Our limb centres fit electric hands to adults who have lost a hand below the elbow, and replace them as they wear out. We invite designs for a myoelectric prosthetic hand, left, medium size.

1. We take 200 a year of this side and size.
2. It must wear our stocked glove, which takes 190 mm from the wrist face to the longest fingertip and 100 mm across the knuckles. It may weigh 850 g, including what is laminated into the socket.
3. It joins the socket by the standard quick-release coupling, with 15 degree clicks and a four-pole coaxial connector, in a 54 mm lamination ring. The socket supplies 7.4 V, 10 A at most for a moment, and two muscle signals.
4. Grips: power, tripod, key, and a fingertip pinch with the other fingers out of the way. Fingers must settle separately on uneven objects.
5. Forces: 20 N in a pinch, 30 N in a tripod, 140 N round a 40 mm bar at mid-finger. The fingers close fully within 1.3 s.
6. At rest, a fingertip bears 32 N against its grip and 44 N sideways, the thumb's tip 40 N with or against its grip, and the knuckles 500 N toward the wrist. The closed hand carries 15.5 kg.
7. A grip must hold without power, and when the supply fails.
8. A knock on the back of a straight finger must do no harm. A heavier overload must not write the finger off.
9. It is worn all day, indoors and out, in rain, dust and kitchen splashes.
10. Our technicians repair it with hand tools, from one store of spares, so keep the kinds of spare few.
11. This is a premium product: function and repair weigh more than price.
12. The maker is a small precision-mechanics shop. Tooling that needs thousands of pieces to pay back is out, and one fitter assembles each hand at a bench.

The designer's answer:

## What the loads ask of a finger

The hard case is 32 N pushing a straight middle finger open. Its knuckle is 81.5 mm from the middle of the pad and its second joint 38.5 mm. If the second joint is coupled to the first at 1.24 to 1, the knuckle sees 32 x (81.5 + 1.24 x 38.5) = 4.1 N m. On a lever of 10.3 mm that is 400 N in whatever closes the finger.

Carrying 15.5 kg puts 38 N on each finger. With the finger at 90 degrees that is 38 x 31 / 6.7 = 176 N in the same member, so the fingertip load governs.

## Five motors, and where they fit

One motor with a differential would let the fingers settle on uneven objects, but it cannot pinch with the index alone while the others stay open. Each digit therefore gets its own motor.

A motor inside each finger fails on length: the little finger has 34 mm between its first two axes, and a suitable 12 mm motor with gearhead and counter is itself 34 mm long. In line behind a lead screw it fails too. Nut bore, thrust bearing and motor add up to 34.5 + 4 + 34 = 72.5 mm, while the little finger's drive hangs from a face 67 mm above the wrist plate. The glove allows only 3.5 mm more.

So the drive is folded. The motor lies beside the screw, joined by two 21-tooth gears of module 0.5. Its case is 14 mm wide and ends 45 mm below the knuckle bar. The finger forks are 19.6 mm wide, which sets the closest knuckle pitch at about 21 mm.

## A screw that holds by itself

An M4 x 0.7 stainless screw draws a bronze nut. Its lead angle is 3.6 degrees against a friction angle of about 6.6, so a grip stays shut without current and no brake is needed. The nut is 6.3 mm square in a broached 6.35 mm bore, which keeps the screw's torque out of the link.

- **Force:** 225 N at the nut needs 225 x 1.77 x tan 10.2° = 72 N mm at the screw. The motor gives 2 N mm/A x 3.33 A x 14 = 93 N mm before gear losses. A 4 x 9 x 4 thrust ball bearing takes the pull.
- **Winding:** wound for 7.4 V, the motor would stall at that force, which I estimate at 90 N round the bar at mid-finger. 140 N needs 225 x 140 / 90 = 350 N at the nut, still below the fuse's 579 N, and 111 N mm at the screw. The finger motors are therefore wound for 4 V and give 2 x 5.2 x 14 = 146 N mm at 5.2 A. With 1.2 ohm that takes 6.2 V and leaves 1.2 V for bridge and leads; a 4.8 V winding would leave nothing.
- **Speed:** 19,000 rpm / 14 x 0.7 mm is 16 mm/s, and the stroke is 17 mm, so closing takes 1.1 s.
- **Pinch:** the index pad moves about 105 mm per radian of knuckle turn, so 225 x 11.7 / 105 gives 25 N.

The nut's lever is 11 mm with the finger straight, nearly 12 half closed and 7 in a fist.

## Curling, knocks and the fuse

A rigid bent finger would be simpler, but would not wrap a bar. A bronze rod crosses from the knuckle post to the palm side of the distal segment and curls both joints together. A torsion spring at the middle joint opens the finger.

The link from nut to finger is the fuse. It is 2 mm aluminium 5052 with a 1.5 mm waist: 3 mm² at 193 MPa yields at 579 N, which is 46 N at the tip. The waist lies on the line between the pins, so it sees no bending. The link's pin rests at the end of a slot in the proximal segment, so a knock on the back folds the finger and leaves the drive alone.

## Nylon where the shape is, metal where the load is

Phalanges, thumb and covers are eleven different shapes. At 200 hands a year moulds would not pay back, so they are powder-printed in PA12, with pin seats and fork faces machined afterwards.

Nylon creeps under small pins, so the loads of a finger's two joints reach it through larger metal. The knuckle carries 374 N from the link and 276 N from the middle joint. Over two bronze bushes of 5 x 3.2 mm, 650 N is 20 MPa. At the middle joint an aluminium hub spreads 294 N at 12 MPa. The fingers' bush flanges lie inside the forks, where they cannot work out.

The distal segment is split down the middle so that hub and spring can go in. Two dowels locate the halves, one of them in a slot so that their spacing may scatter.

## The thumb: swung by hand, closed by motor

A sixth drive could swing the thumb, but the two muscle signals already have grips to choose and run. The wearer pushes the thumb between two positions 68 degrees apart, and a Hall switch reports which. A ball plunger on a hardened cam holds 1 N m, which is 28 N sideways at the pad. A pinch screw, set by a technician, decides between pinch and tripod.

The closing drive sits in the thumb's base segment. In the palm it would need a linkage through the swing axis; in the thumb it needs only a moving cable. A strut from the bracket bends the tip as the base closes.

With the thumb wide open, 40 N on the back of its tip becomes about 470 N in the link, which pushes the drive off its seat. A steel plate under the drive's screws spreads that over 62 mm² of nylon, at 8 MPa. The thumb has no return spring, so a picked shim and a coil spring take up its play.

## Frame and wrist

The chassis is milled from 7075, with a plate on the palm side and webs between the drives. In its clear middle, 500 N over 188 mm² is under 3 MPa, and the offset from the middle knuckle raises the worst corner to about 25 MPa. The knuckle bar, posts and housings are milled 6061. The coupling, motors, thrust bearings, pins and fastening screws are bought. Pads, gaiter and button are pressed in EPDM, in six moulds.

## Wires

No wire enters a finger. Each motor's flat lead plugs into the top of one board under the back cover. The thumb's lead has 77 mm of free length in the gaiter for a longest path of 56 mm, and passes the chassis in a grommet. The controller closes the fingers at 4 V and holds each to 2 A, so that four of them and the thumb at 1.3 A draw 9.3 A. For a full power grip it then tightens them one after another at 5.2 A, while the screws hold the others, and it loosens them one after another too.

## Building and repairing it

Drives and fingers are built on the bench, where pins can be pressed against an anvil. The fingers and their four drives go on the knuckle bar, and the bar on the chassis. Thumb mount, palm cover, thumb, board, back cover and gaiter follow.

For repair, the link's pin and two screws free a drive, and one more screw then frees the finger with its post. On the middle and ring fingers, a neighbour must first be moved out of the pin's way. All five drives share housing, screw and nut, and one pad fits all four fingers.

## Check against the brief

- **Glove:** met, 186.5 of 190 mm long and about 88 of 100 mm across the knuckles.
- **Mass:** met on estimate. The budget is 715 g and I expect nearer 735 g, of 850 g allowed; to be weighed.
- **Socket and supply:** the bought coupling fits. With 0.15 A for the electronics the peak is 9.45 A of 10 A, so the current limits must be shown to hold within 5%. The board has no guard against reversed supply and relies on the coaxial plug and a keyed connector; a blocking transistor must be added.
- **Grips:** missed in part. The wearer has power grip, key grip and either pinch or tripod; changing between those two takes a technician. Before release the pinch screw must give way to a catch between swing shaft and bracket that the wearer sets by hand through gaiter and glove; its hold has to be worked out, and it may thicken the thumb's root. The model does not yet include this catch; it still has the pinch screw. Key grip is to be tested. The fingers do settle separately, each on its own motor.
- **Closing time:** met by calculation without the glove, 1.1 s of 1.3 s. With it the time is to be measured; if too long, the fingers must close above 4 V.
- **Pinch:** met by calculation, 25 N against 20 N.
- **Tripod:** met by calculation. Two fingers held to 2.4 A press with about 35 N against the locked thumb; 30 N is asked.
- **Power grip:** not shown; the estimate has nothing to spare. A 7.4 V winding would give 90 N at mid-finger, and 140 N only nearer the finger roots; the 4 V winding gives 90 x 5.2 / 3.33 = 140 N at mid-finger. Slower gearing would stretch closing to 1.7 s, and no bigger motor fits the drive. Motor, gearhead, bridge and grip have to be tested at 5.2 A, also for what the first finger loses while the others tighten. The full grip comes some time after the fingers have closed. If it falls short, slower gearing must be paired with a higher closing voltage.
- **Fingertip, 32 N:** met, worst when straight, below the fuse's 46 N. The nylon's 20 MPa is under half its yield of about 45 MPa; its creep is to be tested.
- **Sideways, 44 N:** to be tested. At the knuckle 44 x 81.5 / 16.4 = 219 N a bush is 14 MPa on the nylon, but the joint between the distal halves has yet to prove itself.
- **Thumb, 40 N:** met by calculation: 470 N is 8 MPa on the nylon and 235 N on each M1.6 screw, which in A2-70 steel yields near 570 N.
- **Knuckles, 500 N:** met by calculation at the middle knuckle, 25 MPa against 7075's yield of about 500 MPa; all of it on an outer knuckle is to be tested.
- **Carrying 15.5 kg, and holding without power:** met; 176 N in the link is far below the fuse's 579 N, and the screws lock.
- **Knocks and overload:** provided for by slot and fuse; to be tested.
- **Rain and dirt:** to be tested. The gaiter closes the thumb's root, but the finger joints are open and need the glove in dirty work. Kitchen fat swells EPDM; gaiter, pads and button must change to an oil-resistant rubber such as HNBR.
- **Repair:** possible with hand tools, though the gaiter and covers, and for some drives the board, must come off first; time to be tested.
- **Volume and tooling:** the only moulds are those for rubber; whether all six pay back at 200 hands a year must be worked out. Price is not costed.

design.py (build123d, millimetres) builds the pieces and their assembly, and ends with product, the parts list, where each made piece names the folder of its shop programs. Part 1 of 3:

FILE: design.py
"""Myoelectric prosthetic hand, left, medium size: five motors, four coupled fingers, a thumb that is swung by hand."""

import functools
import math
from collections import namedtuple

from build123d import *


# Hand coordinates: z = 0 under the wrist plate, the back of the hand toward -y, the thumb toward +x.
# Digit coordinates: z along the segment, +y toward the palm, the joint's axis along x.

# ---- Wrist: the standard quick-release coupling of myoelectric hands, in a size 54 lamination ring
WRIST_HEIGHT = 34
RING_D, RING_TOP, RING_BORE, RING_LEDGE = 54, -5.5, 40, -30
INSERT_D, INSERT_TOP = 46, -8
PLUG_FLANGE_D, PLUG_NECK_D, PLUG_CAGE_D, PLUG_LENGTH = 45, 37, 38.5, 24
PLUG_BALLS, PLUG_BALL_D, PLUG_BALL_R, PLUG_BALL_Z = 20, 3.5, 18.2, -14
PLUG_TEETH, PLUG_SPIGOT_D, COAX_D, COAX_TOP = 12, 8, 11, 12
PLATE_D, PLATE_T, PLATE_NOTCH, NOTCH_FLOOR = 48, 3, 5, 1
WRIST_SCREWS = [(2.8, 10.6), (-12.6, 0), (2.8, -10.6)]  # they clock the plug
WRIST_TURN = 165

# ---- Fingers: the knuckle's axis, splay and fan, the lengths of the first two phalanges, the bend as drawn
Finger = namedtuple("Finger", "name x y z splay fan length middle bend")
FINGERS = INDEX, MIDDLE, RING, LITTLE = (
    Finger("index", 24.5, -11.5, 93, 0, 6, 39, 28, 35.9),
    Finger("middle", 1.5, -16.5, 96, 0, -1, 43, 28, 0),
    Finger("ring", -20, -16, 93.6, 4, -4, 39, 28, 0),
    Finger("little", -40, -10, 86, 10.5, -5, 34, 21.5, 0),
)
FINGER_RANGE = 90
ROD_ANCHOR, ROD_EYE = (-4.2, 5.8), (5.4, 4)  # on the post and on the distal segment: the middle joint turns 1.1 to 1.2 times the base
ROD_T, ROD_W, ROD_EYE_R, ROD_KNEE, LOBE_R = 2.5, 3.6, 2.3, 6.6, 3.2  # the knee stands so far from the middle joint's axis
DRIVE_PIN, FOLD_END = (7.5, 9), (6.5, 18)  # the link's pin, and the far end of the slot in which the finger folds
FOLD_START, FOLD_W = 0.2, 2.1  # the slot is milled to a running fit, from so far beyond the pin's reamed seat
LINK_L, LINK_T, LINK_W, LINK_EYE_R, LINK_KNEE = 15, 2, 3.8, 2.2, (9, 1.3)
FUSE_AT, FUSE_W, FUSE_R = 3.8, 1.5, 2  # the link's waist, from the nut's pin
SCREW_Y, BAR_TOP, SHELF, BAR_UNDER, SHELF_Y = 13, -6, -12.5, -16, 4.5  # from the knuckle's axis
JOINT_PIN, ROD_PIN, SMALL_PIN = 3, 2.5, 2
PRESS, RUN = -0.01, 0.03  # reamed holes for dowel pins, in metal; a knurled pin has a hole of its own size
NYLON_PRESS, NYLON_RUN = -0.03, 0.03  # what is pressed into nylon is knurled
DOWEL_SUNK, DOWEL_PROUD = 3.5, 2.5  # a locating dowel is pressed into one piece, and is a close slide in the other
GAP, PRINT_GAP, SIDE_PLAY = 0.2, 0.3, 0.1  # beside moving pieces; where a face stays as printed; between a bush and what runs on its flange
Bush = namedtuple("Bush", "d length flange_d flange_t")
BUSH, KNUCKLE_BUSH, JOINT_BUSH = Bush(4, 2.2, 5.4, 0.6), Bush(5, 3.2, 6.6, 0.5), Bush(5.5, 2.3, 6.8, 0.4)

POST_W, POST_BOSS_W, POST_BOSS_R, POST_BLEND = 9, 12, 3.5, 1.5
POST_ROWS = [(BAR_TOP, 5.8, -7.8, 4.2, 2.4), (-2, 5.2, -7.6, 4.1, 2.5), (2, 4.5, -7.5, 3.5, 2.7), (5, 4.2, -7.3, 1.8, 3.2), (7.5, 4, -6.7, -0.5, 3.2), (8.7, 3.2, -5.4, -2.4, 3)]
POST_SLOT_W, POST_SLOT_KNEE, POST_SLOT_RAMP, POST_SCOOP, POST_SCOOP_D = 3, (0.2, 2.1), 26, (-8.7, -1), 4
POST_SCREW_Y, POST_SCREW_SEAT, POST_DOWELS = -3.8, -13.3, [(3.6, 1), (-3.6, 1)]

BASE_EAR_R, FORK_EAR_R, TONGUE_W, SPRING_ROOM, CHANNEL_W = 5.2, 4.5, 11.2, 6.8, 3.2
BUSH_SEAT = POST_BOSS_W / 2 + SIDE_PLAY + KNUCKLE_BUSH.flange_t  # the milled inner face of a base ear
EAR_OUTSIDE = BUSH_SEAT + KNUCKLE_BUSH.length
ARBOR_D, ARBOR_L = 6.3, TONGUE_W + 2 * GAP
FORK_SEAT = ARBOR_L / 2 + SIDE_PLAY + JOINT_BUSH.flange_t  # the same of the middle fork
FORK_OUTSIDE, FORK_ROOT, FORK_CORNER = FORK_SEAT + JOINT_BUSH.length, 5.2, 1.5  # the root, from the middle joint
WINDOW_SHARE = 0.36  # of the proximal segment's length, open at the back for post and rod
# The spring is of square wire. It gives 29 N mm on a straight finger and 63 N mm in a fist
SPRING_WIRE, SPRING_R, SPRING_COILS, SPRING_PITCH, SPRING_LEGS, SPRING_PRELOAD = 0.7, 3.8, 8, 0.71, (9, 6), 85
SPRING_WALL = -SPRING_R - SPRING_WIRE / 2
DISTAL_SCREW, PAD_SCREW = (-3.2, 9), (1.9, 6)  # the second from the fingertip's bend
TAPPER_D, TAPPER_L, TAPPER_PILOT, TAPPER_HEAD, TAPPER_SEAT = 1.7, 8, 1.3, 3.4, 3.6
PAD_LINE = [(10, -1.5), (3.6, 2), (7.6, 15), (1, 18)]  # from the fingertip's bend
PAD_KEEL_W, PAD_KEEL = 2, [(*PAD_SCREW, 2.4), (5.5, 5.5, 1.5), (6.4, 12.6, 1.6)]
HALF_DOWELS, HALF_DOWEL_DEPTH = [(2.6, 10), (0.4, 0.6)], 3.8  # the second from the fingertip's bend
DOWEL_SLOT_W, DOWEL_SLOT_PLAY = 2.05, 0.3  # the screw half takes the second in a slot, with so much play each way along the finger
NAIL = [(-4, 7), (-1.3, 7), (3.8, 16.2), (-4, 16.2)]
CREASE, CREASE_DEPTH = [(-9, 1.9), (1, -2.6), (1, -1.8), (-9, 2.7)], 0.5  # across the back, where a last joint would be
SEAM_W, SEAM_FLOOR = 0.6, -5.9  # down the back of a proximal segment


def proximal_rows(length):
    """z, half width, back, palm side, fullness."""
    return [(-6, EAR_OUTSIDE, -6.2, 7.5, 5.5), (3, EAR_OUTSIDE, -6.2, 9.5, 5.5), (9, 9.2, -6.2, 11.8, 3.8), (0.45 * length, 7.6, -6.2, 11, 2.6), (length - 13, 6.6, -6.2, 8.6, 2.8),
            (length - 6, FORK_OUTSIDE, -6.2, 7, 5), (length, FORK_OUTSIDE, -6, 6.2, 5.5), (length + 5.5, FORK_OUTSIDE, -6, 6, 5.5)]


def distal_rows(middle):
    return [(-5, 6.6, -7, 6.9, 3.6), (3, 6.8, -7.2, 7.2, 3.4), (0.45 * middle, 6.7, -7.2, 6.6, 2.6), (middle - 3.5, 6.5, -7.2, 6, 2.4), (middle - 0.5, 6.1, -6.2, 5.5, 2.4),
            (middle + 4.5, 5.9, -3.2, 9, 2.4), (middle + 10, 5.6, -0.4, 11.4, 2.4), (middle + 15, 5.3, 2.2, 12.6, 2.4), (middle + 18, 4.1, 4.6, 12.2, 2.3), (middle + 19.5, 1.5, 7.4, 10.2, 2.1)]


# ---- The folded drive, five alike: z = 0 on the housing's top, on the lead screw's axis
MODULE, TEETH, GEAR_W, BACKLASH = 0.5, 21, 3, 0.05
MOTOR_Y = -MODULE * TEETH
MOTOR_D, MOTOR_L, MOTOR_FACE, MOTOR_PILOT_D, MOTOR_SCREW_X = 12, 34, -35, 5, 4.25
SHAFT_D, SHAFT_FLAT = 3, 1  # the flat, from the axis
HOUSING_R, HOUSING_L, HOUSING_BASE, HOUSING_FRONT, HOUSING_BACK, HOUSING_CORNER = 7, 37, 4, 4.8, -8, 4
DRIVE_SCREW_X, COVER_SCREW_X = 5.3, 5.3
LEAD_D, LEAD, SCREW_TIP, THREAD_END = 4, 0.7, -11.9, -35  # in a fist the screw's tip stays short of the tap's lead, and the nut of the thread's run-out
THRUST_D, THRUST_T, THRUST_SEAT, COLLAR_D = 9, 4, -34.5, 7
GEAR_TOP = -39
END_FLOAT, GEAR_ROOM_D, PILOT_L = 0.3, 12, 1
COVER_FLOOR = GEAR_TOP - GEAR_W - END_FLOAT - BUSH.flange_t
COVER_END = COVER_FLOOR - BUSH.length
NUT_BORE, NUT_BORE_R = 6.35, 0.3  # a quarter-inch square broach
NUT_FLATS, NUT_D, NUT_END_D, NUT_L, NUT_NOSE, NUT_THREAD = 6.3, 7.8, 5.8, 27.7, 2.5, 22.9  # length and nose from the pin
NUT_NECK_D, LINK_SLOT_W, LINK_SLOT_END = 6.2, 2.8, 6.2  # the neck passes the knuckle bar, the piston's corners do not

# ---- Thumb: its segments' coordinates start at the tip joint
SWING_AXIS, SWING_AS_DRAWN, SWING_RANGE = (16, 16), 87, 68
TIP_JOINT, THUMB_LEAN = (53.5, 94), 20  # out from the swing axis, and height
THUMB_OPEN, THUMB_CLOSE, THUMB_SET = 25, 35, 12  # set so much further in, the thumb meets index and middle finger together
THUMB_PIVOT, STRUT_FOOT, STRUT_HEAD = (25, -48), (17.3, -46), (14.5, 0)
THUMB_SCREW_Y, THUMB_DRIVE_Z, BULKHEAD_T, NUT_WAY = 9, -21, 3, 7
CLAMP_T, CLAMP_R, CLAMP_ENDS, CLAMP_BACK = 1.5, 1.7, (-2.3, 1.6), -5.5  # the plate under the drive's screws, from their line
# The thumb has no return spring to take up play. A shim is picked to leave its lead screw 0.05 of float at most, and a spring round that screw
# presses nut, screw and thrust bearing together the way a grip does, with 3.5 N when open and 10 N when closed
SHIM_D, SHIM_T, NUT_SPRING_WIRE, NUT_SPRING_D, NUT_SPRING_COILS, NUT_SPRING_FREE = 6, 0.25, 0.6, 6, 9, 21
STRUT_W, STRUT_T, STRUT_EYE_R, STRUT_BOW, STRUT_FORK = 6, 3, 3, 0.9, 9.5
THUMB_ROWS = [(-66, 9.1, -9.9, 17.5, 2.8), (-54, 9.2, -10, 17.5, 2.7), (-44, 9.2, -10.2, 16.8, 2.6), (-29, 9.1, -10, 15.8, 2.9), (-20, 8.9, -8.6, 15.3, 3.2), (-10, 8.8, -5, 14.8, 3.2), (-2, 8, -3.9, 14, 3.2), (4, 7.5, -3.6, 13, 3.4)]
THUMB_VENTS, THUMB_VENT_W, THUMB_EAR_R, THUMB_LUG_R, THUMB_TONGUE_W = (-25.5, -30, -34.5, -39), 2, 3.8, 5.5, 9
GUSSET, GUSSET_X = [(5, -19), (5, -62)], 8.7  # where the webs of the pivot's lugs run out into the shell, and their outer face
LEAD_WAY_X, LEAD_WAY_SIZE, THUMB_LEAD_EXIT = 6.6, (1.2, 4.6), -51  # a channel on the motor's flank, away from the vents
TIP_ORIGIN, TIP_ANGLE = 7, 39
TIP_BOSS_D, TIP_BOSS_W = 7.6, 12  # round the pin of link and strut: 1.5 of its diameters from its centre to the edge, over its whole length
TIP_ROWS = [(-10, 7.2, -9.6, 6, 3), (0, 7.8, -9, 9.8, 3), (8, 8.3, -7.8, 10, 2.6), (15, 7.8, -6.4, 8.3, 2.3), (20.3, 6.3, -5, 6, 2.2), (23.5, 4, -3.2, 3.7, 2.1), (25, 1.3, -1, 1.2, 2)]
TIP_PAD_LINE, TIP_PAD_SCREW = [(13, 8), (2.5, 10.5), (0.5, 20), (-8, 22.5)], (-1.6, 15)
TIP_KEEL = [(*TIP_PAD_SCREW, 2.4), (3.4, 14, 2.4)]
BRACKET_W, BRACKET_Z, BRACKET_HALF, BRACKET_SLOT_Y, CHEEK_X, CHEEK_TOP = 12, 35.5, 4.8, -18, 7, 44.5
PINCH_SCREW, PINCH_SEAT, SLIT_W, SLIT_TOP, MAGNET_AT = (4.5, 40), -4.2, 2, 48, (3.5, 51)  # x and z on the bracket
SWING_SHAFT_D, STUB_D, STUB_TOP, ROOT_R = 6, 7, 44.5, 0.5
MOUNT_R, MOUNT_Z, MOUNT_SCREW_X, MOUNT_SCREW_ZS, MOUNT_SCREW_SEAT, MOUNT_DOWELS = 10.5, (14.5, 29.5), 7.4, (17.5, 23.5), 12, [(2.5, 17.5), (12.5, 27)]
SWING_BUSH_D, SWING_BUSH_L, SWING_FLANGE_D, SWING_FLANGE_T = 8, 4, 12, 1
# The detent: 68 N on the ball, on a flank of 50 degrees and 10 mm out, holds 1 N m with its friction, which is 28 N sideways at the pad
PLUNGER_D, PLUNGER_L, PLUNGER_BALL, PLUNGER_STROKE, PLUNGER_GAP, PLUNGER_ANGLE, PLUNGER_Z = 10, 19, 6, 2, 0.15, 188, 33
CAM_R, NOTCH_ANGLE, NOTCH_DIP, NOTCH_ROOT_R, DETENT_LEAD = 8.5, 80, 1.8, 1.3, 1  # each notch lies so many degrees past its stop, and presses the cam against it
STOP_PIN_R, STOP_PIN_ANGLE, STOP_PIN_SUNK, STOP_BOSS_R, LOBE_L, LOBE_HALF, MOUNT_END = 7.9, 50, 5, 4.5, 10.5, 6.3, 0
BOOT_CENTRE, BOOT_HALF_W, BOOT_CROWN, BOOT_WALL, BOOT_FOLD = (-3, 57), 11, 13, 1.1, 1.2  # the folds fan out from the web of the thumb
BOOT_ROWS = [(8, 52.9), (19, 52.2), (34, 53), (42, 52.4), (52, 53.4), (62, 54.4), (72, 54.6), (80, 53), (92, 47)]  # angle below level, reach
# Closing the thumb draws 11 mm from the hood's flanks and 24 mm from its crown; its folds and creases store 13 and 22 mm
BOOT_CREASES, BOOT_CREASE_W, BOOT_CREASE_START, BOOT_CREASE_DEPTH, BOOT_FLOOR = (46, 55, 64), 1, 22, (2.2, 3.5), 8
SADDLE_HALF_W, SADDLE_REACH, SADDLE_Z = 11.6, 7.5, (49, 62.5)  # closes the hood over the bracket
# The swing draws 15 mm from the hood's root on the palm side; a hollow pleat there stores 14 mm. Its rows are z and the crest's y
PLEAT_X, PLEAT_R, PLEAT_ROWS = 1.3, 1.7, [(13.5, 21), (21, 30), (34, 30.3), (45, 27.2), (55, 23.4), (62, 19.4), (70, 8.5)]
CUFF_REACH, CUFF_H, CUFF_GROOVE, CUFF_SHOWN = 33, 6.5, 0.4, 2  # the cuff lies in a groove of the thumb, of which a strip shows above it
STUD_D, STUD_HEAD_D, STUD_HEAD_T = 2.6, 4.6, 0.8  # the gaiter is buttoned to studs
CUFF_STUD, CUFF_STUD_NECK = (2.8, -49.5), 9.8  # one on each side of the thumb
WINDOW_HALF_W, WINDOW_Z = BOOT_HALF_W + BOOT_FOLD + 0.3, (MOUNT_Z[0] - 1.3, 65.5)
COLLAR = [(-7, WINDOW_Z[0]), (25, WINDOW_Z[0]), (25, 73), (1.5, 73, 4), (-7, 58, 8)]  # the gaiter's rim on the palm cover, all round its window
COLLAR_STUDS, COLLAR_LAP = [*((-3, 18 + 10.5 * k) for k in range(5)), (5.5, 69), (15.5, 69)], (3.5, 7)  # between these y it is lapped on to the flap

# ---- Palm: twelve points round the covers' skin at each height, from the middle of the back toward the thumb
SKIN = {
    2: [(0, -23.4), (11.7, -20.3), (20.3, -11.7), (23.4, 0), (20.3, 11.7), (11.7, 20.3), (0, 23.4), (-11.7, 20.3), (-20.3, 11.7), (-23.4, 0), (-20.3, -11.7), (-11.7, -20.3)],
    9: [(0, -24.3), (14, -21.5), (24.5, -13), (29, 0), (26.5, 14), (15, 22.5), (0, 23.5), (-13, 20.5), (-23.5, 12.5), (-28, 0), (-24.5, -13), (-13.5, -21.5)],
    18: [(-1, -25.6), (17, -22.8), (29, -14), (33.5, 0), (29.5, 15), (16, 22.8), (0, 23), (-15, 20), (-28.8, 12.5), (-35, -1), (-30, -15.8), (-16, -24)],
    34: [(-3, -26.8), (19, -23.3), (31.5, -15), (35.5, -1), (30.5, 15), (16, 22), (-1, 22.5), (-18, 18.5), (-34, 12), (-41.6, -2), (-35.2, -17.3), (-19.5, -25.2)],
    55: [(-5, -27), (19.5, -23), (32.5, -15), (36, -2), (31, 12.5), (15, 16), (-3, 15.5), (-21, 14), (-37.8, 11), (-45, -3), (-39, -18), (-21.5, -25.3)],
    69: [(-5, -25.6), (19.5, -21.8), (32.5, -15), (36, -3), (31.5, 7.5), (15, 10), (-4, 10), (-23, 11), (-40, 9.5), (-47.3, -3.5), (-41.5, -17.7), (-22.5, -24.4)],
    76: [(-5, -25), (19.5, -21.3), (32.5, -15), (36, -3), (31.5, 7), (15, 9.5), (-4, 9.5), (-23, 10.8), (-40, 9.5), (-47.3, -3.5), (-41.5, -17.3), (-22.5, -24)],
    88: [(-5, -25), (19.5, -21.3), (32.5, -15), (36, -3), (31.5, 7), (15, 9.5), (-4, 9.5), (-23, 10.8), (-40, 9.5), (-47.3, -3.5), (-41.5, -17.3), (-22.5, -24)],
}
WALL, RUBBER_T, GLUE_LINE, SEAM_Y = 1.5, 1.2, 0.03, -1.5
COVER_TOP, COVER_SLOPE = 81, 0.09
RIB_R, RIB_Y, RIDGE_L = 6, -1.8, 10
STRAP, STRAP_BEAD, BEAD_DEPTH = (5, 15.3), (11, 12.6), 0.6  # the bead is tucked into a groove of the covers
LAP_LEVEL = (RUBBER_T - BEAD_DEPTH) / 2  # so far outside the covers' skin the lap's two lips meet
FLAP_TOP = [(-2, 84), (10, 75)]
FLAP = [(-16, STRAP[0]), (-16, STRAP[1]), (-2, STRAP[1], 9), (-3.5, 48), (-7, 84), (*FLAP_TOP[0], 3), (*FLAP_TOP[1], 8), (30, 60), (30, STRAP[0])]
FLAP_X, FLAP_RIBS, FLAP_RIB_SIZE, FLAP_RIB_Y = 20, [42 + 4.2 * k for k in range(8)], (2.8, 0.6), 2
FLAP_TUCK, TUCK_BULB = (24, 72), 0.5  # between these heights a bulbed fin of the flap is shut in the covers' seam
LIP_T, LIP_Y, LIP_Z = 1, (-4, 0.5), (8, 64)  # on the little finger's side the back cover reaches into the palm cover
CATCHES, CATCH_Y, CATCH_H, BARB = [(34.1, 77.3), (-45.5, 69.2)], -5, 3, 0.6  # its top corners snap behind the knuckle bar's ends, at this x and z
PALM_PAD = [(-35, 66, 5), (-29, 23, 8), (-7.5, 23, 4), (-7.5, 58, 8), (-13.5, 69, 3)]
BUTTON_AT, BUTTON_SIZE, BUTTON_FLOOR, BUTTON_T, BUTTON_RING_D, BUTTON_RAYS = (-4.5, 56), (18, 25), -26, 0.9, 11.5, (30, 90, 150, 210, 270, 330)
TOP_STEPS = {"index": (-11.4, 20), "ring": (-20, 11.3), "little": (-20, 10.8)}  # the bar's steps, across each finger
SHELF_BANDS = {"index": (-10.3, 20), "middle": (-13.5, 15), "ring": (-12, 11.8), "little": (-16, 11.2)}
STEP_R, SHELF_R, RIB_BLEND, LUMP_X = 2, 2.7, 4.2, -24.5
BEVELS, BEVEL_DEPTH = {"index": [(9, 6), (6.2, -3.8)], "middle": [(10.8, 6), (10.8, -6)], "ring": [(-8.9, -6), (-8.9, 6)]}, 1.3  # left of these lines a step's edge falls at 45 degrees

# ---- Chassis and board
FOOT_TOP, FOOT_HALF_W, FOOT_BACK, FOOT_TAB = 11, 16, -14, (-1.5, 7.2, 14.5)
PALM_PLATE = (4.5, 7)
CHASSIS_TOP = INDEX.z + BAR_UNDER
WEB_X, WEB_HEAD, WEB_RIB = (9, 15), (66, -19.3), (4.6, -3, 31)
SMALL_WEB = [(-9.4, 62.5, 1.5), (-5.9, 62.5, 1.5), (-5.9, CHASSIS_TOP), (-10.7, CHASSIS_TOP)]
CHASSIS_CORNER = 3.2
GROMMET_AT, GROMMET_HOLE, GROMMET_BORE, GROMMET_D, GROMMET_PANEL, GROMMET_FLANGE = (-8, 20), 10, 7, 14, 1.5, 2
BAR_SCREWS, BAR_SCREW_SEAT, BAR_DOWELS = [(11.1, -6.5), (-8.3, -7), (12, 1), (-8.2, 1)], 81, [(12, -15.5), (-8.2, -16.5)]
PILLAR_D, BOARD_Y, BOARD_T = 6, -21.3, 0.8
BOARD_ROOM, ROOF_T = 1, 0.9  # the back cover is pocketed so far over the board's parts, wherever that leaves it this much wall
BOARD_SCREWS = [(8.7, 28), (-7.8, 66)]
BOARD_POST, BOARD_POST_D = (10.3, 17.4), 2.4  # backs the board's lower corner while the vibrator's plug is pressed home
BOARD_OUTLINE = [(-17.5, 22, 1.5), (2, 22, 1.5), (2, 17, 1.5), (12, 17, 2), (12, 63.5, 3), (-2, 63.5, 2), (-2, 71, 2), (-11, 71, 2), (-11, 63.5, 1), (-21, 63.5, 3), (-21, 31, 8)]
PLUGS = {"index": (6.6, 46.6, 0), "middle": (2.4, 58, 90), "ring": (-12.8, 58.4, 90), "little": (-15.4, 46.6, 180), "thumb": (-15.4, 37, 180), "hall": (6.6, 38.6, 0), "vibrator": (5.4, 21.6, 270)}  # x, z, and the way the lead leaves
RADIO_AT, RADIO_SIZE, SOUNDER_AT, SOUNDER_SIZE = (-3.6, 41.2), (10, 16, 2.2), (-3.8, 27.3), (9, 9, 1.9)
FILTER_AT, FILTER_SIZE = (9.3, 22), (1.4, 5.6, 0.9)  # the regulator's two capacitors lie along the board's edge, over 2 mm from it
BRIDGE_AT, BRIDGE_SIZE = (-14.3, 27), (9.6, 8.4, 0.9)  # the thumb's bridge, with its shunt and capacitors
SPACER_AT, SPACER_D, SPACER_T = (-16, 38), 6, 0.8  # rests the board's free side on the ring finger's gear case while plugs are pressed home
PLUG_SIZE, PLUG_REACH, LEAD_T = (5, 8, 1.6), 2.6, 0.8  # these plugs lie on top, in reach once the back cover is off
WRIST_SOCKET, WRIST_SOCKET_REACH, WRIST_SOCKET_H, WRIST_PITCH = (-7.6, 26.8), 4.2, 2, 2  # underneath, with its mouth at the board's lower edge
BACK_SCREWS, PALM_SCREWS, BOSS_D, BOSS_FLOOR = [(-11.5, 8.3), (11.5, 8.3)], [(-8, 8.3), BOARD_SCREWS[1]], 6.2, 1.5
LOOP_AT, LOOP = (0, -17), [(6.2, 270, 22, -0.6), (6, 180, 17.5, -0.3), (5.4, 90, 16, 0), (5.5, 0, 17, 0.2), (4.6, 270, 19.5, 0.2), (4.6, 180, 20, 0), (4.8, 90, 20, 0)]  # the thumb's lead in the gaiter: radius, angle, height, rise
VIBRATOR_AT, VIBRATOR_SIZE, HALL_AT, HALL_SIZE = (-5, 21), (8, 3), (11.5, MAGNET_AT[1]), (4, 1.5, 3)

PITCH = {1.6: 0.35, 2: 0.4, 2.5: 0.45, 3: 0.5, 4: 0.7, 10: 1.5}
CLEAR = {1.6: 1.8, 2: 2.2, 2.5: 2.7, 3: 3.2}
HEAD = {1.6: (3, 1.5), 2: (3.8, 1.5), 2.5: (4.5, 2), 3: (5.5, 2.5)}  # ISO 4762: head, key
COUNTERBORE = {1.6: 3.3, 2: 4.1, 2.5: 4.8, 3: 6}
SUNK_HEAD = 3.5  # ISO 7046 M1.6
X, Y, Z = (1, 0, 0), (0, 1, 0), (0, 0, 1)
LEFT, BACK, DOWN = (-1, 0, 0), (0, -1, 0), (0, 0, -1)
ON_FLOOR = (Align.CENTER, Align.CENTER, Align.MIN)
HANGING = (Align.CENTER, Align.CENTER, Align.MAX)


# ================================================================ outlines, lofts and holes

def polar(r, angle, about=(0, 0)):
    return about[0] + r * math.cos(math.radians(angle)), about[1] + r * math.sin(math.radians(angle))


def outline(corners):
    """A face from corners (u, v), or (u, v, radius) where they are rounded."""
    face = Face(Wire.make_polygon([c[:2] for c in corners]))
    for c in corners:
        if len(c) > 2:
            face = face.fillet_2d(c[2], [min(face.vertices(), key=lambda v: math.dist(tuple(v)[:2], c[:2]))])
    return face


def belt(wheels):
    """A face inside a belt laid anticlockwise round circles (u, v, radius); radius 0 is a corner, a negative one a hollow."""
    runs = []
    for (u, v, r), (p, q, s) in zip(wheels, wheels[1:] + wheels[:1]):
        normal = math.degrees(math.atan2(q - v, p - u) - math.acos((r - s) / math.hypot(p - u, q - v)))
        runs.append((polar(r, normal, (u, v)), polar(s, normal, (p, q)), normal))
    edges = []
    for (u, v, r), before, after in zip(wheels, runs[-1:] + runs[:-1], runs):
        if r:
            turn = (after[2] - before[2]) % 360 - 360 * (r < 0)
            edges.append(Edge.make_three_point_arc(before[1], polar(r, before[2] + turn / 2, (u, v)), after[0]))
        edges.append(Edge.make_line(after[0], after[1]))
    return Face(Wire(edges))


def across(face, x0, x1=None, mode=Mode.ADD):
    """Extrudes a (y, z) outline from x0 to x1, or x0 wide about the middle."""
    x0, x1 = (-x0 / 2, x0 / 2) if x1 is None else sorted((x0, x1))
    extrude(Plane.YZ.offset(x0) * face, x1 - x0, dir=X, mode=mode)


def through(face, y0, y1, mode=Mode.ADD):
    """Extrudes an (x, z) outline from y0 to y1."""
    extrude(Plane.XZ.offset(-y0) * face, y1 - y0, dir=Y, mode=mode)


def upright(face, z0, z1, mode=Mode.ADD, at=Location()):
    """Extrudes an (x, y) outline from z0 to z1."""
    extrude(at * Pos(0, 0, z0) * face, z1 - z0, dir=way(at, Z), mode=mode)


def oblong(u0, u1, v0, v1, radius=None):
    return outline([(u, v, radius) if radius else (u, v) for u, v in ((u0, v0), (u1, v0), (u1, v1), (u0, v1))])


def disc(u, v, d):
    return Face(Wire.make_circle(d / 2, Plane((u, v, 0))))


def turned(profile, mode=Mode.ADD, at=Location()):
    """Revolves an (r, z) profile."""
    revolve(at * (Plane.XZ * outline(profile)), Axis(spot(at, 0, 0, 0), way(at, Z)), mode=mode)


def spot(place, *point):
    return tuple((place * Pos(*point)).position)


def way(place, direction):
    return tuple((place * Pos(*direction)).position - place.position)


def between(rows, count, spacing=None):
    """Rows at even steps on smooth curves that pass through the given ones and never overshoot them."""
    steps = [spacing(a, b) if spacing else b[0] - a[0] for a, b in zip(rows, rows[1:])]
    rates = [[(v - u) / h for u, v in zip(a, b)] for a, b, h in zip(rows, rows[1:], steps)]
    slopes = [rates[0], *([2 * p * q / (p + q) if p * q > 0 else 0 for p, q in zip(a, b)] for a, b in zip(rates, rates[1:])), rates[-1]]
    out = []
    for i in range(count):
        s, k = i * sum(steps) / (count - 1), 0
        while k < len(steps) - 1 and s > steps[k]:
            s, k = s - steps[k], k + 1
        t, h = s / steps[k], steps[k]
        out.append([(1 + 2 * t) * (1 - t) ** 2 * a + t * (1 - t) ** 2 * h * p + t * t * (3 - 2 * t) * b + t * t * (t - 1) * h * q
                    for a, b, p, q in zip(rows[k], rows[k + 1], slopes[k], slopes[k + 1])])
    return out


def loop(points):
    return Wire([Edge.make_spline([Vector(p) for p in points], periodic=True, parameters=list(range(len(points) + 1)))])


def oval(angle, fullness):
    """A point on the unit superellipse: fullness 2 is a circle, 4 nearly a square."""
    c, s = polar(1, angle)
    r = (abs(c) ** fullness + abs(s) ** fullness) ** (-1 / fullness)
    return r * c, r * s


def limb(rows):
    """A smooth segment along z through rows (z, half width, back, palm side, fullness)."""
    sections = []
    for z, half, y0, y1, n in between(rows, 24, lambda a, b: math.hypot(b[0] - a[0], max(abs(v - u) for u, v in zip(a[1:4], b[1:4])))):
        ring = [oval(67.5 + 22.5 * k, n) for k in range(16)]
        sections.append(loop([(half * u, (y0 + y1) / 2 + (y1 - y0) / 2 * v, z) for u, v in ring]))
    return Solid.make_loft(sections)


# kind: "drill" ends in a point, "flat" in a flat floor, "ream" and "through" pass right through, "tap" has `depth` of thread
Hole = namedtuple("Hole", "kind at along d depth sink", defaults=[0])


def tap_drill(hole):
    """Diameter and depth of the hole that is drilled for a thread."""
    return round(hole.d - PITCH[hole.d], 2), hole.depth + 2 * PITCH[hole.d]


def cut_holes(holes):
    for hole in holes:
        r, depth = hole.d / 2, hole.depth
        profile = [(0, 0), (hole.sink / 2, 0), (r, hole.sink / 2 - r)] if hole.sink else [(0, 0), (r, 0)]
        profile.append((r, depth))
        if hole.kind == "tap":
            core, deep = tap_drill(hole)
            profile += [(core / 2, depth), (core / 2, deep)]
            r, depth = core / 2, deep
        profile.append((0, depth + (r * math.tan(math.radians(20)) if hole.kind in ("tap", "drill") else 0)))
        turned(profile, Mode.SUBTRACT, Plane(hole.at, z_dir=hole.along).location)


def pin_hole(at, d, width):
    """A reamed hole along x, through a piece of that width."""
    return Hole("ream", (width / 2, *at), LEFT, d, width)


def dowel_hole(at, along):
    """The sliding seat of a locating dowel."""
    return Hole("seat", at, along, SMALL_PIN + 0.01, DOWEL_PROUD + 0.8)


def bush_seats(at, seat, outside):
    """Spot faces and a reamed hole for a pair of bushes whose flanges lie outside."""
    return [*(Hole("flat", (side * outside, *at), (-side, 0, 0), BUSH.flange_d + GAP, outside - seat) for side in (1, -1)), pin_hole(at, BUSH.d, 2 * seat)]


# ================================================================ linkages and places

def bent(point, angle):
    """A (y, z) point turned toward the palm."""
    return polar(math.hypot(*point), math.degrees(math.atan2(point[1], point[0])) - angle)


def rod_length(length):
    return math.dist(ROD_ANCHOR, (ROD_EYE[0], length + ROD_EYE[1]))


def middle_bend(finger):
    """The middle joint's angle that the crossed rod gives for the base joint's."""
    y, z = bent(ROD_ANCHOR, -finger.bend)
    reach, arm = math.hypot(y, z - finger.length), math.hypot(*ROD_EYE)
    corner = math.acos((reach ** 2 + arm ** 2 - rod_length(finger.length) ** 2) / (2 * reach * arm))
    return round(math.degrees(math.atan2(y, z - finger.length) % math.tau - corner - math.atan2(*ROD_EYE)), 6)


def nut_pin(bend):
    """Where a finger's nut holds its link."""
    y, z = bent(DRIVE_PIN, bend)
    return SCREW_Y, z - math.sqrt(LINK_L ** 2 - (SCREW_Y - y) ** 2)


def step_place(finger):
    return Pos(finger.x, finger.y, finger.z) * Rot(0, -finger.splay, 0)


def knuckle_place(finger):
    return step_place(finger) * Rot(0, 0, finger.fan)


def pointing(at, direction):
    """Places a piece with its z along the direction."""
    return Plane(at, z_dir=direction).location


def pin_place(place, at, length):
    return place * pointing((-length / 2, *at), X)


def flat_place(place, start, end, thickness):
    """Places a flat link between two (y, z) points, its bow toward the palm."""
    return place * Plane((thickness / 2, *start), x_dir=(0, end[0] - start[0], end[1] - start[1]), z_dir=LEFT).location


BRACKET_TURN = SWING_AS_DRAWN + 90
SWING = Pos(*SWING_AXIS, 0) * Rot(0, 0, BRACKET_TURN)  # the thumb points along its -y
THUMB_ON_BRACKET = Pos(0, -TIP_JOINT[0], TIP_JOINT[1]) * Rot(THUMB_LEAN, 0, 0)
TIP_AXIS = Pos(0, TIP_ORIGIN, 0) * Rot(-TIP_ANGLE, 0, 0)
BRACKET_PIVOT, BRACKET_STRUT_PIN = (spot(THUMB_ON_BRACKET, 0, *p)[1:] for p in (THUMB_PIVOT, STRUT_FOOT))
STRUT_L = math.dist(STRUT_FOOT, STRUT_HEAD)
THUMB_NUT_PIN = (THUMB_SCREW_Y, STRUT_HEAD[1] - math.sqrt(LINK_L ** 2 - (STRUT_HEAD[0] - THUMB_SCREW_Y) ** 2))
STOP_PIN = polar(STOP_PIN_R, STOP_PIN_ANGLE, SWING_AXIS)
PLUNGER_AXIS = Pos(*SWING_AXIS, 0) * Rot(0, 0, PLUNGER_ANGLE)  # the plunger lies along its x


# ================================================================ wrist

RING_PROFILE = [(RING_BORE / 2, -WRIST_HEIGHT), (RING_D / 2 - 0.5, -WRIST_HEIGHT), (RING_D / 2, 0.5 - WRIST_HEIGHT), (RING_D / 2, RING_TOP - 1), (RING_D / 2 - 1, RING_TOP),
                (INSERT_D / 2 + 0.8, RING_TOP), (INSERT_D / 2, RING_TOP - 0.8), (INSERT_D / 2, RING_LEDGE), (RING_BORE / 2, RING_LEDGE)]


def make_socket_ring():
    with BuildPart() as ring:
        turned(RING_PROFILE)
    return ring.part


def make_wrist_insert():
    """The socket's half of the coupling, with the ball race and the coaxial plug."""
    bore, floor = PLUG_CAGE_D / 2 + 0.05, -PLUG_LENGTH - 0.05
    with BuildPart() as insert:
        turned([(0, RING_LEDGE - 2), (COAX_D / 2, RING_LEDGE - 2), (COAX_D / 2, RING_LEDGE), (INSERT_D / 2 - 0.5, RING_LEDGE), (INSERT_D / 2 - 0.04, RING_LEDGE + 0.5), (INSERT_D / 2 - 0.04, INSERT_TOP),
                (bore + 1, INSERT_TOP), (bore, INSERT_TOP - 1), (bore, floor), (COAX_D / 2, floor), (COAX_D / 2, -4), (COAX_D / 2 - 1, -3), (0, -3)])
        with Locations((0, 0, PLUG_BALL_Z)):
            Torus(PLUG_BALL_R, PLUG_BALL_D / 2 + 0.02, mode=Mode.SUBTRACT)
    return insert.part


def make_wrist_plug():
    """The hand's half: ball cage, toothed crown and coaxial socket."""
    crown, bore = 2 - PLUG_LENGTH, COAX_D / 2 + 0.05
    with BuildPart() as plug:
        turned([(0, -2.8), (bore, -2.8), (bore, crown), (18, crown), (18, -19), (PLUG_CAGE_D / 2, -19), (PLUG_CAGE_D / 2, -9), (PLUG_NECK_D / 2, -8.5), (PLUG_NECK_D / 2, -1.8, 1.5),
                (PLUG_FLANGE_D / 2 - 0.5, -1.8), (PLUG_FLANGE_D / 2, -1.3), (PLUG_FLANGE_D / 2, 0), (PLUG_SPIGOT_D / 2 - 0.02, 0), (PLUG_SPIGOT_D / 2 - 0.02, COAX_TOP - 0.5), (PLUG_SPIGOT_D / 2 - 0.5, COAX_TOP), (0, COAX_TOP)])
        with Locations((0, 0, PLUG_BALL_Z)), PolarLocations(PLUG_BALL_R, PLUG_BALLS, 9):
            Sphere(PLUG_BALL_D / 2, rotation=(0, 0, 180))
        with BuildSketch(Plane.XY.offset(crown)):
            with PolarLocations(14.5, PLUG_TEETH):
                Trapezoid(4.4, 6, 81, rotation=90)
        extrude(amount=-2)
        cut_holes([Hole("flat", (*at, 0), DOWN, 3, 7) for at in WRIST_SCREWS])
    return plug.part


PLATE_HOLES = [Hole("ream", (0, 0, PLATE_T), DOWN, PLUG_SPIGOT_D, PLATE_T), *(Hole("through", (*at, PLATE_T), DOWN, CLEAR[3], PLATE_T) for at in WRIST_SCREWS)]
THUMB_KEY_D = 9  # a notch shows the swing shaft's screw from the wrist end


def plate_notch():
    return oblong(-PLATE_NOTCH / 2, PLATE_NOTCH / 2, -PLATE_D / 2 - 3, 2.5 - PLATE_D / 2, 1.6)


def make_wrist_plate():
    with BuildPart() as plate:
        Cylinder(PLATE_D / 2, PLATE_T, align=ON_FLOOR)
        upright(disc(*SWING_AXIS, THUMB_KEY_D), 0, PLATE_T, Mode.SUBTRACT)
        upright(plate_notch(), NOTCH_FLOOR, PLATE_T, Mode.SUBTRACT)
        cut_holes(PLATE_HOLES)
    return plate.part


# ================================================================ chassis and knuckles

CHASSIS_HOLES = [
    Hole("ream", (0, 0, PLATE_T), Z, PLUG_SPIGOT_D, COAX_TOP + 1 - PLATE_T),
    *(Hole("through", (*at, PLATE_T), Z, CLEAR[3], FOOT_TOP - PLATE_T) for at in WRIST_SCREWS),
    *(Hole("tap", (*at, CHASSIS_TOP), DOWN, 2.5, 6.7) for at in BAR_SCREWS),
    *(Hole("seat", (*at, CHASSIS_TOP), DOWN, SMALL_PIN + PRESS, DOWEL_SUNK) for at in BAR_DOWELS),
    *(Hole("tap", (x, BOARD_Y, z), Y, 1.6, 5.7) for x, z in BOARD_SCREWS),
    *(Hole("tap", (x, FOOT_BACK, z), Y, 2, 5.3) for x, z in BACK_SCREWS),
    *(Hole("tap", (x, PALM_PLATE[1], z), BACK, 2, 5.3) for x, z in PALM_SCREWS),
    *(Hole("tap", (MOUNT_SCREW_X, PALM_PLATE[1], z), BACK, 3, 6) for z in MOUNT_SCREW_ZS),
    *(dowel_hole((x, PALM_PLATE[1], z), BACK) for x, z in MOUNT_DOWELS),
]


def make_chassis():
    """Foot, palm plate and two webs that stand between the drives."""
    r, (rib_x, rib_y, rib_top), (tab0, tab1, tab_y) = CHASSIS_CORNER, WEB_RIB, FOOT_TAB
    pillar_x = BOARD_SCREWS[0][0] - PILLAR_D / 2
    foot = [(-FOOT_HALF_W, FOOT_TOP), (-FOOT_HALF_W, PLATE_T), (WEB_X[1], PLATE_T), (WEB_X[1], CHASSIS_TOP), (WEB_X[0], CHASSIS_TOP)]
    with BuildPart() as chassis:
        through(oblong(-FOOT_HALF_W, WEB_X[1], PLATE_T, CHASSIS_TOP), *PALM_PLATE)
        through(outline([*foot, (WEB_X[0], FOOT_TOP, r)]), FOOT_BACK, PALM_PLATE[0])
        through(outline([*foot, (WEB_X[0], rib_top, r), (rib_x, rib_top), (rib_x, FOOT_TOP, r)]), rib_y, PALM_PLATE[0])
        through(oblong(*WEB_X, WEB_HEAD[0], CHASSIS_TOP), WEB_HEAD[1], FOOT_BACK)
        through(outline(SMALL_WEB), BOARD_Y, PALM_PLATE[0])
        through(outline([*foot, (WEB_X[0], rib_top, r), (pillar_x, rib_top), (pillar_x, rib_top - PILLAR_D), (WEB_X[0], rib_top - PILLAR_D, r), (WEB_X[0], FOOT_TOP, r)]), FOOT_BACK, rib_y)
        for at, d in ((BOARD_SCREWS[0], PILLAR_D), (BOARD_POST, BOARD_POST_D)):
            through(disc(*at, d), BOARD_Y, FOOT_BACK)
        through(oblong(tab0, tab1, PLATE_T, FOOT_TOP), PALM_PLATE[1], tab_y)
        through(disc(*GROMMET_AT, GROMMET_HOLE), *PALM_PLATE, Mode.SUBTRACT)
        through(disc(*GROMMET_AT, GROMMET_D + 1), PALM_PLATE[0] + GROMMET_PANEL, PALM_PLATE[1], Mode.SUBTRACT)
        cut_holes(CHASSIS_HOLES)
    return chassis.part


@functools.cache
def skin_rows(offset):
    """The skin's points, moved out square to the surface."""
    rows = between([(z, *(c for p in ring for c in p)) for z, ring in SKIN.items()], 19)
    rings = [[Vector(row[1 + 2 * k], row[2 + 2 * k], row[0]) for k in range(12)] for row in rows]
    moved = []
    for i, ring in enumerate(rings):
        below, above = rings[max(i - 1, 0)], rings[min(i + 1, len(rings) - 1)]
        normals = [(ring[(k + 1) % 12] - ring[k - 1]).cross(Vector(Z)).normalized() for k in range(12)]
        moved.append([p + n * offset * math.hypot(1, (b - a).dot(n) / (b.Z - a.Z)) for p, n, a, b in zip(ring, normals, below, above)])
    return moved


@functools.cache
def skin(offset):
    return Solid.make_loft([loop(ring[6:] + ring[:6]) for ring in skin_rows(offset)])


def rib_centre(finger):
    return spot(knuckle_place(finger), 0, RIB_Y, BAR_TOP - 1)[:2]


def shelf_outline(finger):
    """The low part of the bar, on to which a closing finger folds."""
    (x0, x1), slope = SHELF_BANDS[finger.name], math.tan(math.radians(finger.fan))
    return outline([(x0, SHELF_Y + slope * x0, SHELF_R), (x1, SHELF_Y + slope * x1, SHELF_R), (x1, 40), (x0, 40)])


def drive_channel(finger):
    """Locates a drive under the bar."""
    return Rot(0, 0, finger.fan) * oblong(-HOUSING_R - 0.3, HOUSING_R + 0.3, -20, 40)


def link_slot(finger):
    """Lets the link through the shelf, behind the nut."""
    return Rot(0, 0, finger.fan) * belt([(0, y, LINK_SLOT_W / 2) for y in (LINK_SLOT_END, SCREW_Y)])


def catch_notch(x):
    """In an end of the bar, for a barb of the back cover."""
    return oblong(x - 2.1, x + 2.1, CATCH_Y, CATCH_Y + 4.5, 1.5)


def bar_holes(finger):
    place = knuckle_place(finger)
    holes = [Hole("flat", (0, POST_SCREW_Y, BAR_UNDER), Z, COUNTERBORE[2.5], POST_SCREW_SEAT - BAR_UNDER),
             Hole("through", (0, POST_SCREW_Y, BAR_TOP), DOWN, CLEAR[2.5], BAR_TOP - POST_SCREW_SEAT),
             *(Hole("ream", (*at, BAR_TOP), DOWN, SMALL_PIN + PRESS, BAR_TOP - BAR_UNDER) for at in POST_DOWELS),
             Hole("through", (0, SCREW_Y, SHELF), DOWN, NUT_NECK_D + GAP, SHELF - BAR_UNDER),
             *(Hole("through", (side * DRIVE_SCREW_X, SCREW_Y, SHELF), DOWN, CLEAR[1.6], SHELF - BAR_UNDER, SUNK_HEAD) for side in (1, -1))]
    return [h._replace(at=spot(place, *h.at), along=way(place, h.along)) for h in holes]


BAR_CROWN = MIDDLE.z + BAR_TOP
BAR_HOLES = [*(Hole("flat", (*at, BAR_CROWN), DOWN, COUNTERBORE[2.5], BAR_CROWN - BAR_SCREW_SEAT) for at in BAR_SCREWS),
             *(Hole("through", (*at, BAR_SCREW_SEAT), DOWN, CLEAR[2.5], BAR_SCREW_SEAT - CHASSIS_TOP) for at in BAR_SCREWS),
             *(dowel_hole((*at, CHASSIS_TOP), Z) for at in BAR_DOWELS)]


@functools.cache
def bar_plan(more=0):
    """The bar seen from the fingers: the covers' inside, with a round rib behind each knuckle."""
    with BuildSketch() as plan:
        add(Face(loop([(p.X, p.Y, 0) for p in skin_rows(more - WALL - 0.3)[-1]])))
        with Locations(*(rib_centre(f) for f in FINGERS)):
            Circle(RIB_R + more)
        fillet([v for v in plan.vertices() if v.Y < min(f.y for f in FINGERS) + 6 and any(abs(math.dist(tuple(v)[:2], rib_centre(f)) - RIB_R - more) < 0.01 for f in FINGERS)], RIB_BLEND - more)
    return plan.face()

def make_knuckle_bar():
    with BuildPart() as bar:
        upright(bar_plan(), 60, BAR_CROWN)
        for finger in FINGERS:
            if finger.name in TOP_STEPS:
                x0, x1 = TOP_STEPS[finger.name]
                step = outline([(x0, BAR_TOP, STEP_R), (x1, BAR_TOP, STEP_R), (x1, 10), (x0, 10)])
                extrude(step_place(finger) * (Plane.XZ * step), 40, dir=Y, both=True, mode=Mode.SUBTRACT)
            upright(shelf_outline(finger), SHELF, 10, Mode.SUBTRACT, step_place(finger))
            upright(link_slot(finger), BAR_UNDER - 1, SHELF, Mode.SUBTRACT, step_place(finger))
            if finger.name in BEVELS:
                start, end = (Vector(*at, BAR_TOP) for at in BEVELS[finger.name])
                wedge = Plane(start, x_dir=Vector(Z).cross(end - start), z_dir=end - start) * outline([(-1, 1), (BEVEL_DEPTH, -BEVEL_DEPTH), (BEVEL_DEPTH, 1)])
                extrude(step_place(finger) * wedge, (end - start).length, dir=way(step_place(finger), tuple(end - start)), mode=Mode.SUBTRACT)
        upright(oblong(LUMP_X, 50, -40, 40), 50, CHASSIS_TOP, Mode.SUBTRACT)
        upright(oblong(-20, 20, -30, 40), -40, BAR_UNDER, Mode.SUBTRACT, step_place(LITTLE))
        for finger in (MIDDLE, RING):
            upright(drive_channel(finger), -40, BAR_UNDER, Mode.SUBTRACT, step_place(finger))
        for x, z in CATCHES:
            upright(catch_notch(x), z - 2, z + 5, Mode.SUBTRACT)
        cut_holes(BAR_HOLES + [hole for finger in FINGERS for hole in bar_holes(finger)])
    return bar.part


POST_HOLES = [pin_hole((0, 0), JOINT_PIN + PRESS, POST_BOSS_W), pin_hole(ROD_ANCHOR, SMALL_PIN + PRESS, POST_W),
              Hole("tap", (0, POST_SCREW_Y, BAR_TOP), Z, 2.5, 5.3), *(dowel_hole((*at, BAR_TOP), Z) for at in POST_DOWELS)]


def post_blank():
    with BuildPart() as post:
        add(limb(POST_ROWS))
        across(belt([(-POST_BOSS_R, BAR_TOP, 0), (POST_BOSS_R, BAR_TOP, 0), (0, 0, POST_BOSS_R)]), POST_BOSS_W)
        fillet([e for e in post.edges().filter_by(GeomType.BSPLINE) if BAR_TOP + 1 < (e @ 0.5).Z < POST_BOSS_R + 1 and abs((e @ 0.5).X) > POST_SLOT_W / 2], POST_BLEND)
    return post.part


def make_knuckle_post():
    ramp_end = polar(6, -POST_SLOT_RAMP, POST_SLOT_KNEE)
    with BuildPart() as post:
        add(post_blank())
        across(outline([(-10, POST_SLOT_KNEE[1]), POST_SLOT_KNEE, ramp_end, (ramp_end[0], 12), (-10, 12)]), POST_SLOT_W, mode=Mode.SUBTRACT)
        with Locations((0, *POST_SCOOP)):  # the slot runs out down the back
            Sphere(POST_SCOOP_D / 2, rotation=(0, 0, -90), mode=Mode.SUBTRACT)
            Cylinder(POST_SCOOP_D / 2, 10, rotation=(0, 0, -90), align=ON_FLOOR, mode=Mode.SUBTRACT)
        cut_holes(POST_HOLES)
    return post.part


# ================================================================ the drive

PILOT_END = -HOUSING_L - PILOT_L
HOUSING_HOLES = [
    Hole("flat", (0, MOTOR_Y, 0), DOWN, MOTOR_D + GAP, -MOTOR_FACE),
    Hole("flat", (0, 0, PILOT_END), Z, THRUST_D + RUN, THRUST_SEAT - PILOT_END),
    Hole("through", (0, 0, THRUST_SEAT), Z, NUT_FLATS, -THRUST_SEAT),  # the broach's pilot
    *(Hole("tap", (side * DRIVE_SCREW_X, 0, 0), DOWN, 1.6, 5.2) for side in (1, -1)),
    Hole("ream", (0, MOTOR_Y, -HOUSING_L), Z, MOTOR_PILOT_D, MOTOR_FACE + HOUSING_L),
    *(Hole("through", (side * MOTOR_SCREW_X, MOTOR_Y, -HOUSING_L), Z, CLEAR[1.6], MOTOR_FACE + HOUSING_L) for side in (1, -1)),
    *(Hole("tap", (side * COVER_SCREW_X, MOTOR_Y / 2, -HOUSING_L), Z, 1.6, 4.7) for side in (1, -1)),
]
GEAR_COVER_HOLES = [Hole("ream", (0, 0, COVER_FLOOR), DOWN, BUSH.d, BUSH.length),
                    *(Hole("through", (side * COVER_SCREW_X, MOTOR_Y / 2, -HOUSING_L), DOWN, CLEAR[1.6], -HOUSING_L - COVER_END) for side in (1, -1))]


def gear_case_plan(more=0):
    return belt([(0, MOTOR_Y, HOUSING_R + more), (0, 0, HOUSING_R + more)])


def housing_plan(more=0):
    r = HOUSING_R + more
    return belt([(-r, HOUSING_BACK - more, 0), (r, HOUSING_BACK - more, 0), *((side * (HOUSING_R - HOUSING_CORNER), HOUSING_FRONT - HOUSING_CORNER, HOUSING_CORNER + more) for side in (1, -1))])


def square(width, radius=None):
    return oblong(-width / 2, width / 2, -width / 2, width / 2, radius)


def make_drive_housing():
    with BuildPart() as housing:
        upright(housing_plan(), HOUSING_BASE - HOUSING_L, 0)
        upright(gear_case_plan(), -HOUSING_L, 0, Mode.INTERSECT)
        upright(gear_case_plan(), -HOUSING_L, HOUSING_BASE - HOUSING_L)
        upright(disc(0, 0, GEAR_ROOM_D - RUN), PILOT_END, -HOUSING_L)  # centres the gear cover, and with it the screw's bush
        cut_holes(HOUSING_HOLES)
        upright(square(NUT_BORE, NUT_BORE_R), THRUST_SEAT, 0, Mode.SUBTRACT)
    return housing.part


def make_gear_cover():
    with BuildPart() as cover:
        upright(gear_case_plan(), COVER_END, -HOUSING_L)
        for y in (0, MOTOR_Y):
            upright(disc(0, y, GEAR_ROOM_D), COVER_FLOOR, -HOUSING_L, Mode.SUBTRACT)
        cut_holes(GEAR_COVER_HOLES)
    return cover.part


@functools.cache
def gear_outline():
    """Involute teeth, 20 degrees; one points along -y."""
    pitch = MODULE * TEETH / 2
    base, tip, root = pitch * math.cos(math.radians(20)), pitch + MODULE, pitch - 1.25 * MODULE
    involute = lambda r: math.degrees(math.tan(a := math.acos(min(1, base / r))) - a)
    half = lambda r: 90 / TEETH - math.degrees(BACKLASH / 2 / pitch) + involute(pitch) - involute(r)
    edges = []
    for k in range(TEETH):
        centre = 360 / TEETH * k - 90
        rising, falling = ([polar(r, centre + side * half(r)) for r in (root, base, pitch, tip)] for side in (-1, 1))
        edges += [Edge.make_line(*rising[:2]), Edge.make_three_point_arc(*rising[1:]), Edge.make_line(rising[3], falling[3]),
                  Edge.make_three_point_arc(*falling[:0:-1]), Edge.make_line(falling[1], falling[0]), Edge.make_line(falling[0], polar(root, centre + 360 / TEETH - half(root)))]
    return Face(Wire(edges))


GEAR_BORE, GEAR_FLAT = SHAFT_D + 0.04, SHAFT_FLAT + 0.02  # slid on with retaining compound: a press would load the gearhead


def make_motor_gear():
    with BuildPart() as gear:
        upright(gear_outline(), GEAR_TOP - GEAR_W, GEAR_TOP)
        with BuildSketch(Plane.XY.offset(GEAR_TOP)):
            Circle(GEAR_BORE / 2)
            with Locations((GEAR_FLAT + 1, 0)):
                Rectangle(2, SHAFT_D, mode=Mode.SUBTRACT)
        extrude(amount=-GEAR_W, mode=Mode.SUBTRACT)
    return gear.part


TAIL_D, COLLAR_Z = JOINT_PIN - 0.02, THRUST_SEAT - THRUST_T


def make_lead_screw():
    """Thread, thrust collar, gear and tail journal in one piece."""
    with BuildPart() as screw:
        turned([(0, SCREW_TIP), (LEAD_D / 2 - 0.5, SCREW_TIP), (LEAD_D / 2, SCREW_TIP - 0.5), (LEAD_D / 2, COLLAR_Z), (COLLAR_D / 2, COLLAR_Z), (COLLAR_D / 2, GEAR_TOP - 1),
                (TAIL_D / 2, GEAR_TOP - 1), (TAIL_D / 2, COVER_END + 0.3), (TAIL_D / 2 - 0.3, COVER_END), (0, COVER_END)])
        upright(gear_outline(), GEAR_TOP - GEAR_W, GEAR_TOP)
    return screw.part


NUT_THREAD_HOLE = Hole("tap", (0, 0, -NUT_L), Z, LEAD_D, NUT_THREAD)
NUT_PIN_HOLE = pin_hole((0, 0), SMALL_PIN, NUT_NECK_D)
NUT_SHOULDER = BAR_UNDER - nut_pin(0)[1]  # meets the knuckle bar when the finger is straight, with 4.8 mm of thread still engaged
NUT_PROFILE = [(0, -NUT_L), (NUT_END_D / 2, -NUT_L), (NUT_D / 2, (NUT_D - NUT_END_D) / 2 - NUT_L), (NUT_D / 2, NUT_SHOULDER), (NUT_NECK_D / 2, NUT_SHOULDER),
               (NUT_NECK_D / 2, NUT_NOSE - 0.6), (NUT_NECK_D / 2 - 0.6, NUT_NOSE), (0, NUT_NOSE)]
NUT_SLOT_W = LINK_T + GAP


def make_drive_nut():
    """A square piston with a neck, and a clevis at its head; z = 0 on its pin. Its flats pass the screw's 111 N mm to the housing, and none reaches the link."""
    with BuildPart() as nut:
        turned(NUT_PROFILE)
        upright(square(NUT_FLATS), -NUT_L, NUT_NOSE, Mode.INTERSECT)
        across(oblong(-NUT_D, NUT_D, -NUT_NOSE, NUT_NOSE), NUT_SLOT_W, mode=Mode.SUBTRACT)
        cut_holes([NUT_THREAD_HOLE, NUT_PIN_HOLE])
    return nut.part


def link_holes(far_eye):
    return [Hole("ream", (x, 0, LINK_T), DOWN, d, LINK_T) for x, d in ((0, SMALL_PIN + RUN), (LINK_L, far_eye))]


CLEVIS_HOLES, THUMB_LINK_HOLES = link_holes(SMALL_PIN), link_holes(ROD_PIN + RUN)


def bowed_bar(length, knee, width, eye):
    """A flat link with an eye at each end, whose middle stands off the straight line at the knee."""
    with BuildSketch() as bar:
        with BuildLine():
            FilletPolyline((0, 0), knee, (length, 0), radius=12)
        trace(line_width=width)
        with Locations((0, 0), (length, 0)):
            Circle(eye)
    return bar.face()


def make_clevis_link():
    """A finger's fuse. Its waist bears 400 N under 32 N at the tip, yields from 46 N, and parts at 55 N, before nylon, rod or thrust bearing give."""
    with BuildPart() as link:
        upright(bowed_bar(LINK_L, LINK_KNEE, LINK_W, LINK_EYE_R), 0, LINK_T)
        for side in (1, -1):
            upright(disc(FUSE_AT, side * (FUSE_W / 2 + FUSE_R), 2 * FUSE_R), 0, LINK_T, Mode.SUBTRACT)
        cut_holes(CLEVIS_HOLES)
    return link.part


def make_thumb_link():
    """It shares its far pin with the strut, so that their forces, 300 N under 40 N at the pad, pass from metal to metal."""
    with BuildPart() as link:
        upright(belt([(0, 0, LINK_EYE_R), (LINK_L, 0, STRUT_EYE_R)]), 0, LINK_T)
        cut_holes(THUMB_LINK_HOLES)
    return link.part


def bush_profile(size):
    """Knurled outside; z = 0 under its flange."""
    bore, seat, flange = (JOINT_PIN + RUN) / 2, size.d / 2, size.flange_d / 2
    return [(bore, -size.length), (seat - 0.15, -size.length), (seat + 0.015, 0.3 - size.length), (seat + 0.015, 0), (flange, 0), (flange, size.flange_t - 0.2), (flange - 0.2, size.flange_t), (bore, size.flange_t)]


def make_bush(size):
    with BuildPart() as bush:
        turned(bush_profile(size))
    return bush.part


def make_gearmotor():
    """Gearhead, coreless motor and counter in one can; z = 0 on its mounting face."""
    r, seams = MOTOR_D / 2, (9, MOTOR_L - 3.5)
    with BuildPart() as motor:
        turned([(SHAFT_D / 2 + 0.02, -1.5), (MOTOR_PILOT_D / 2 - 0.01, -1.5), (MOTOR_PILOT_D / 2 - 0.01, 0), (r, 0), *(p for z in seams for p in ((r, z - 0.2), (r - 0.2, z), (r, z + 0.2))),
                (r, MOTOR_L - 0.4), (r - 0.4, MOTOR_L), (0, MOTOR_L), (0, 5), (SHAFT_D / 2 + 0.02, 5)])
        cut_holes([Hole("flat", (side * MOTOR_SCREW_X, 0, 0), Z, 1.6, 3) for side in (1, -1)])
    return motor.part
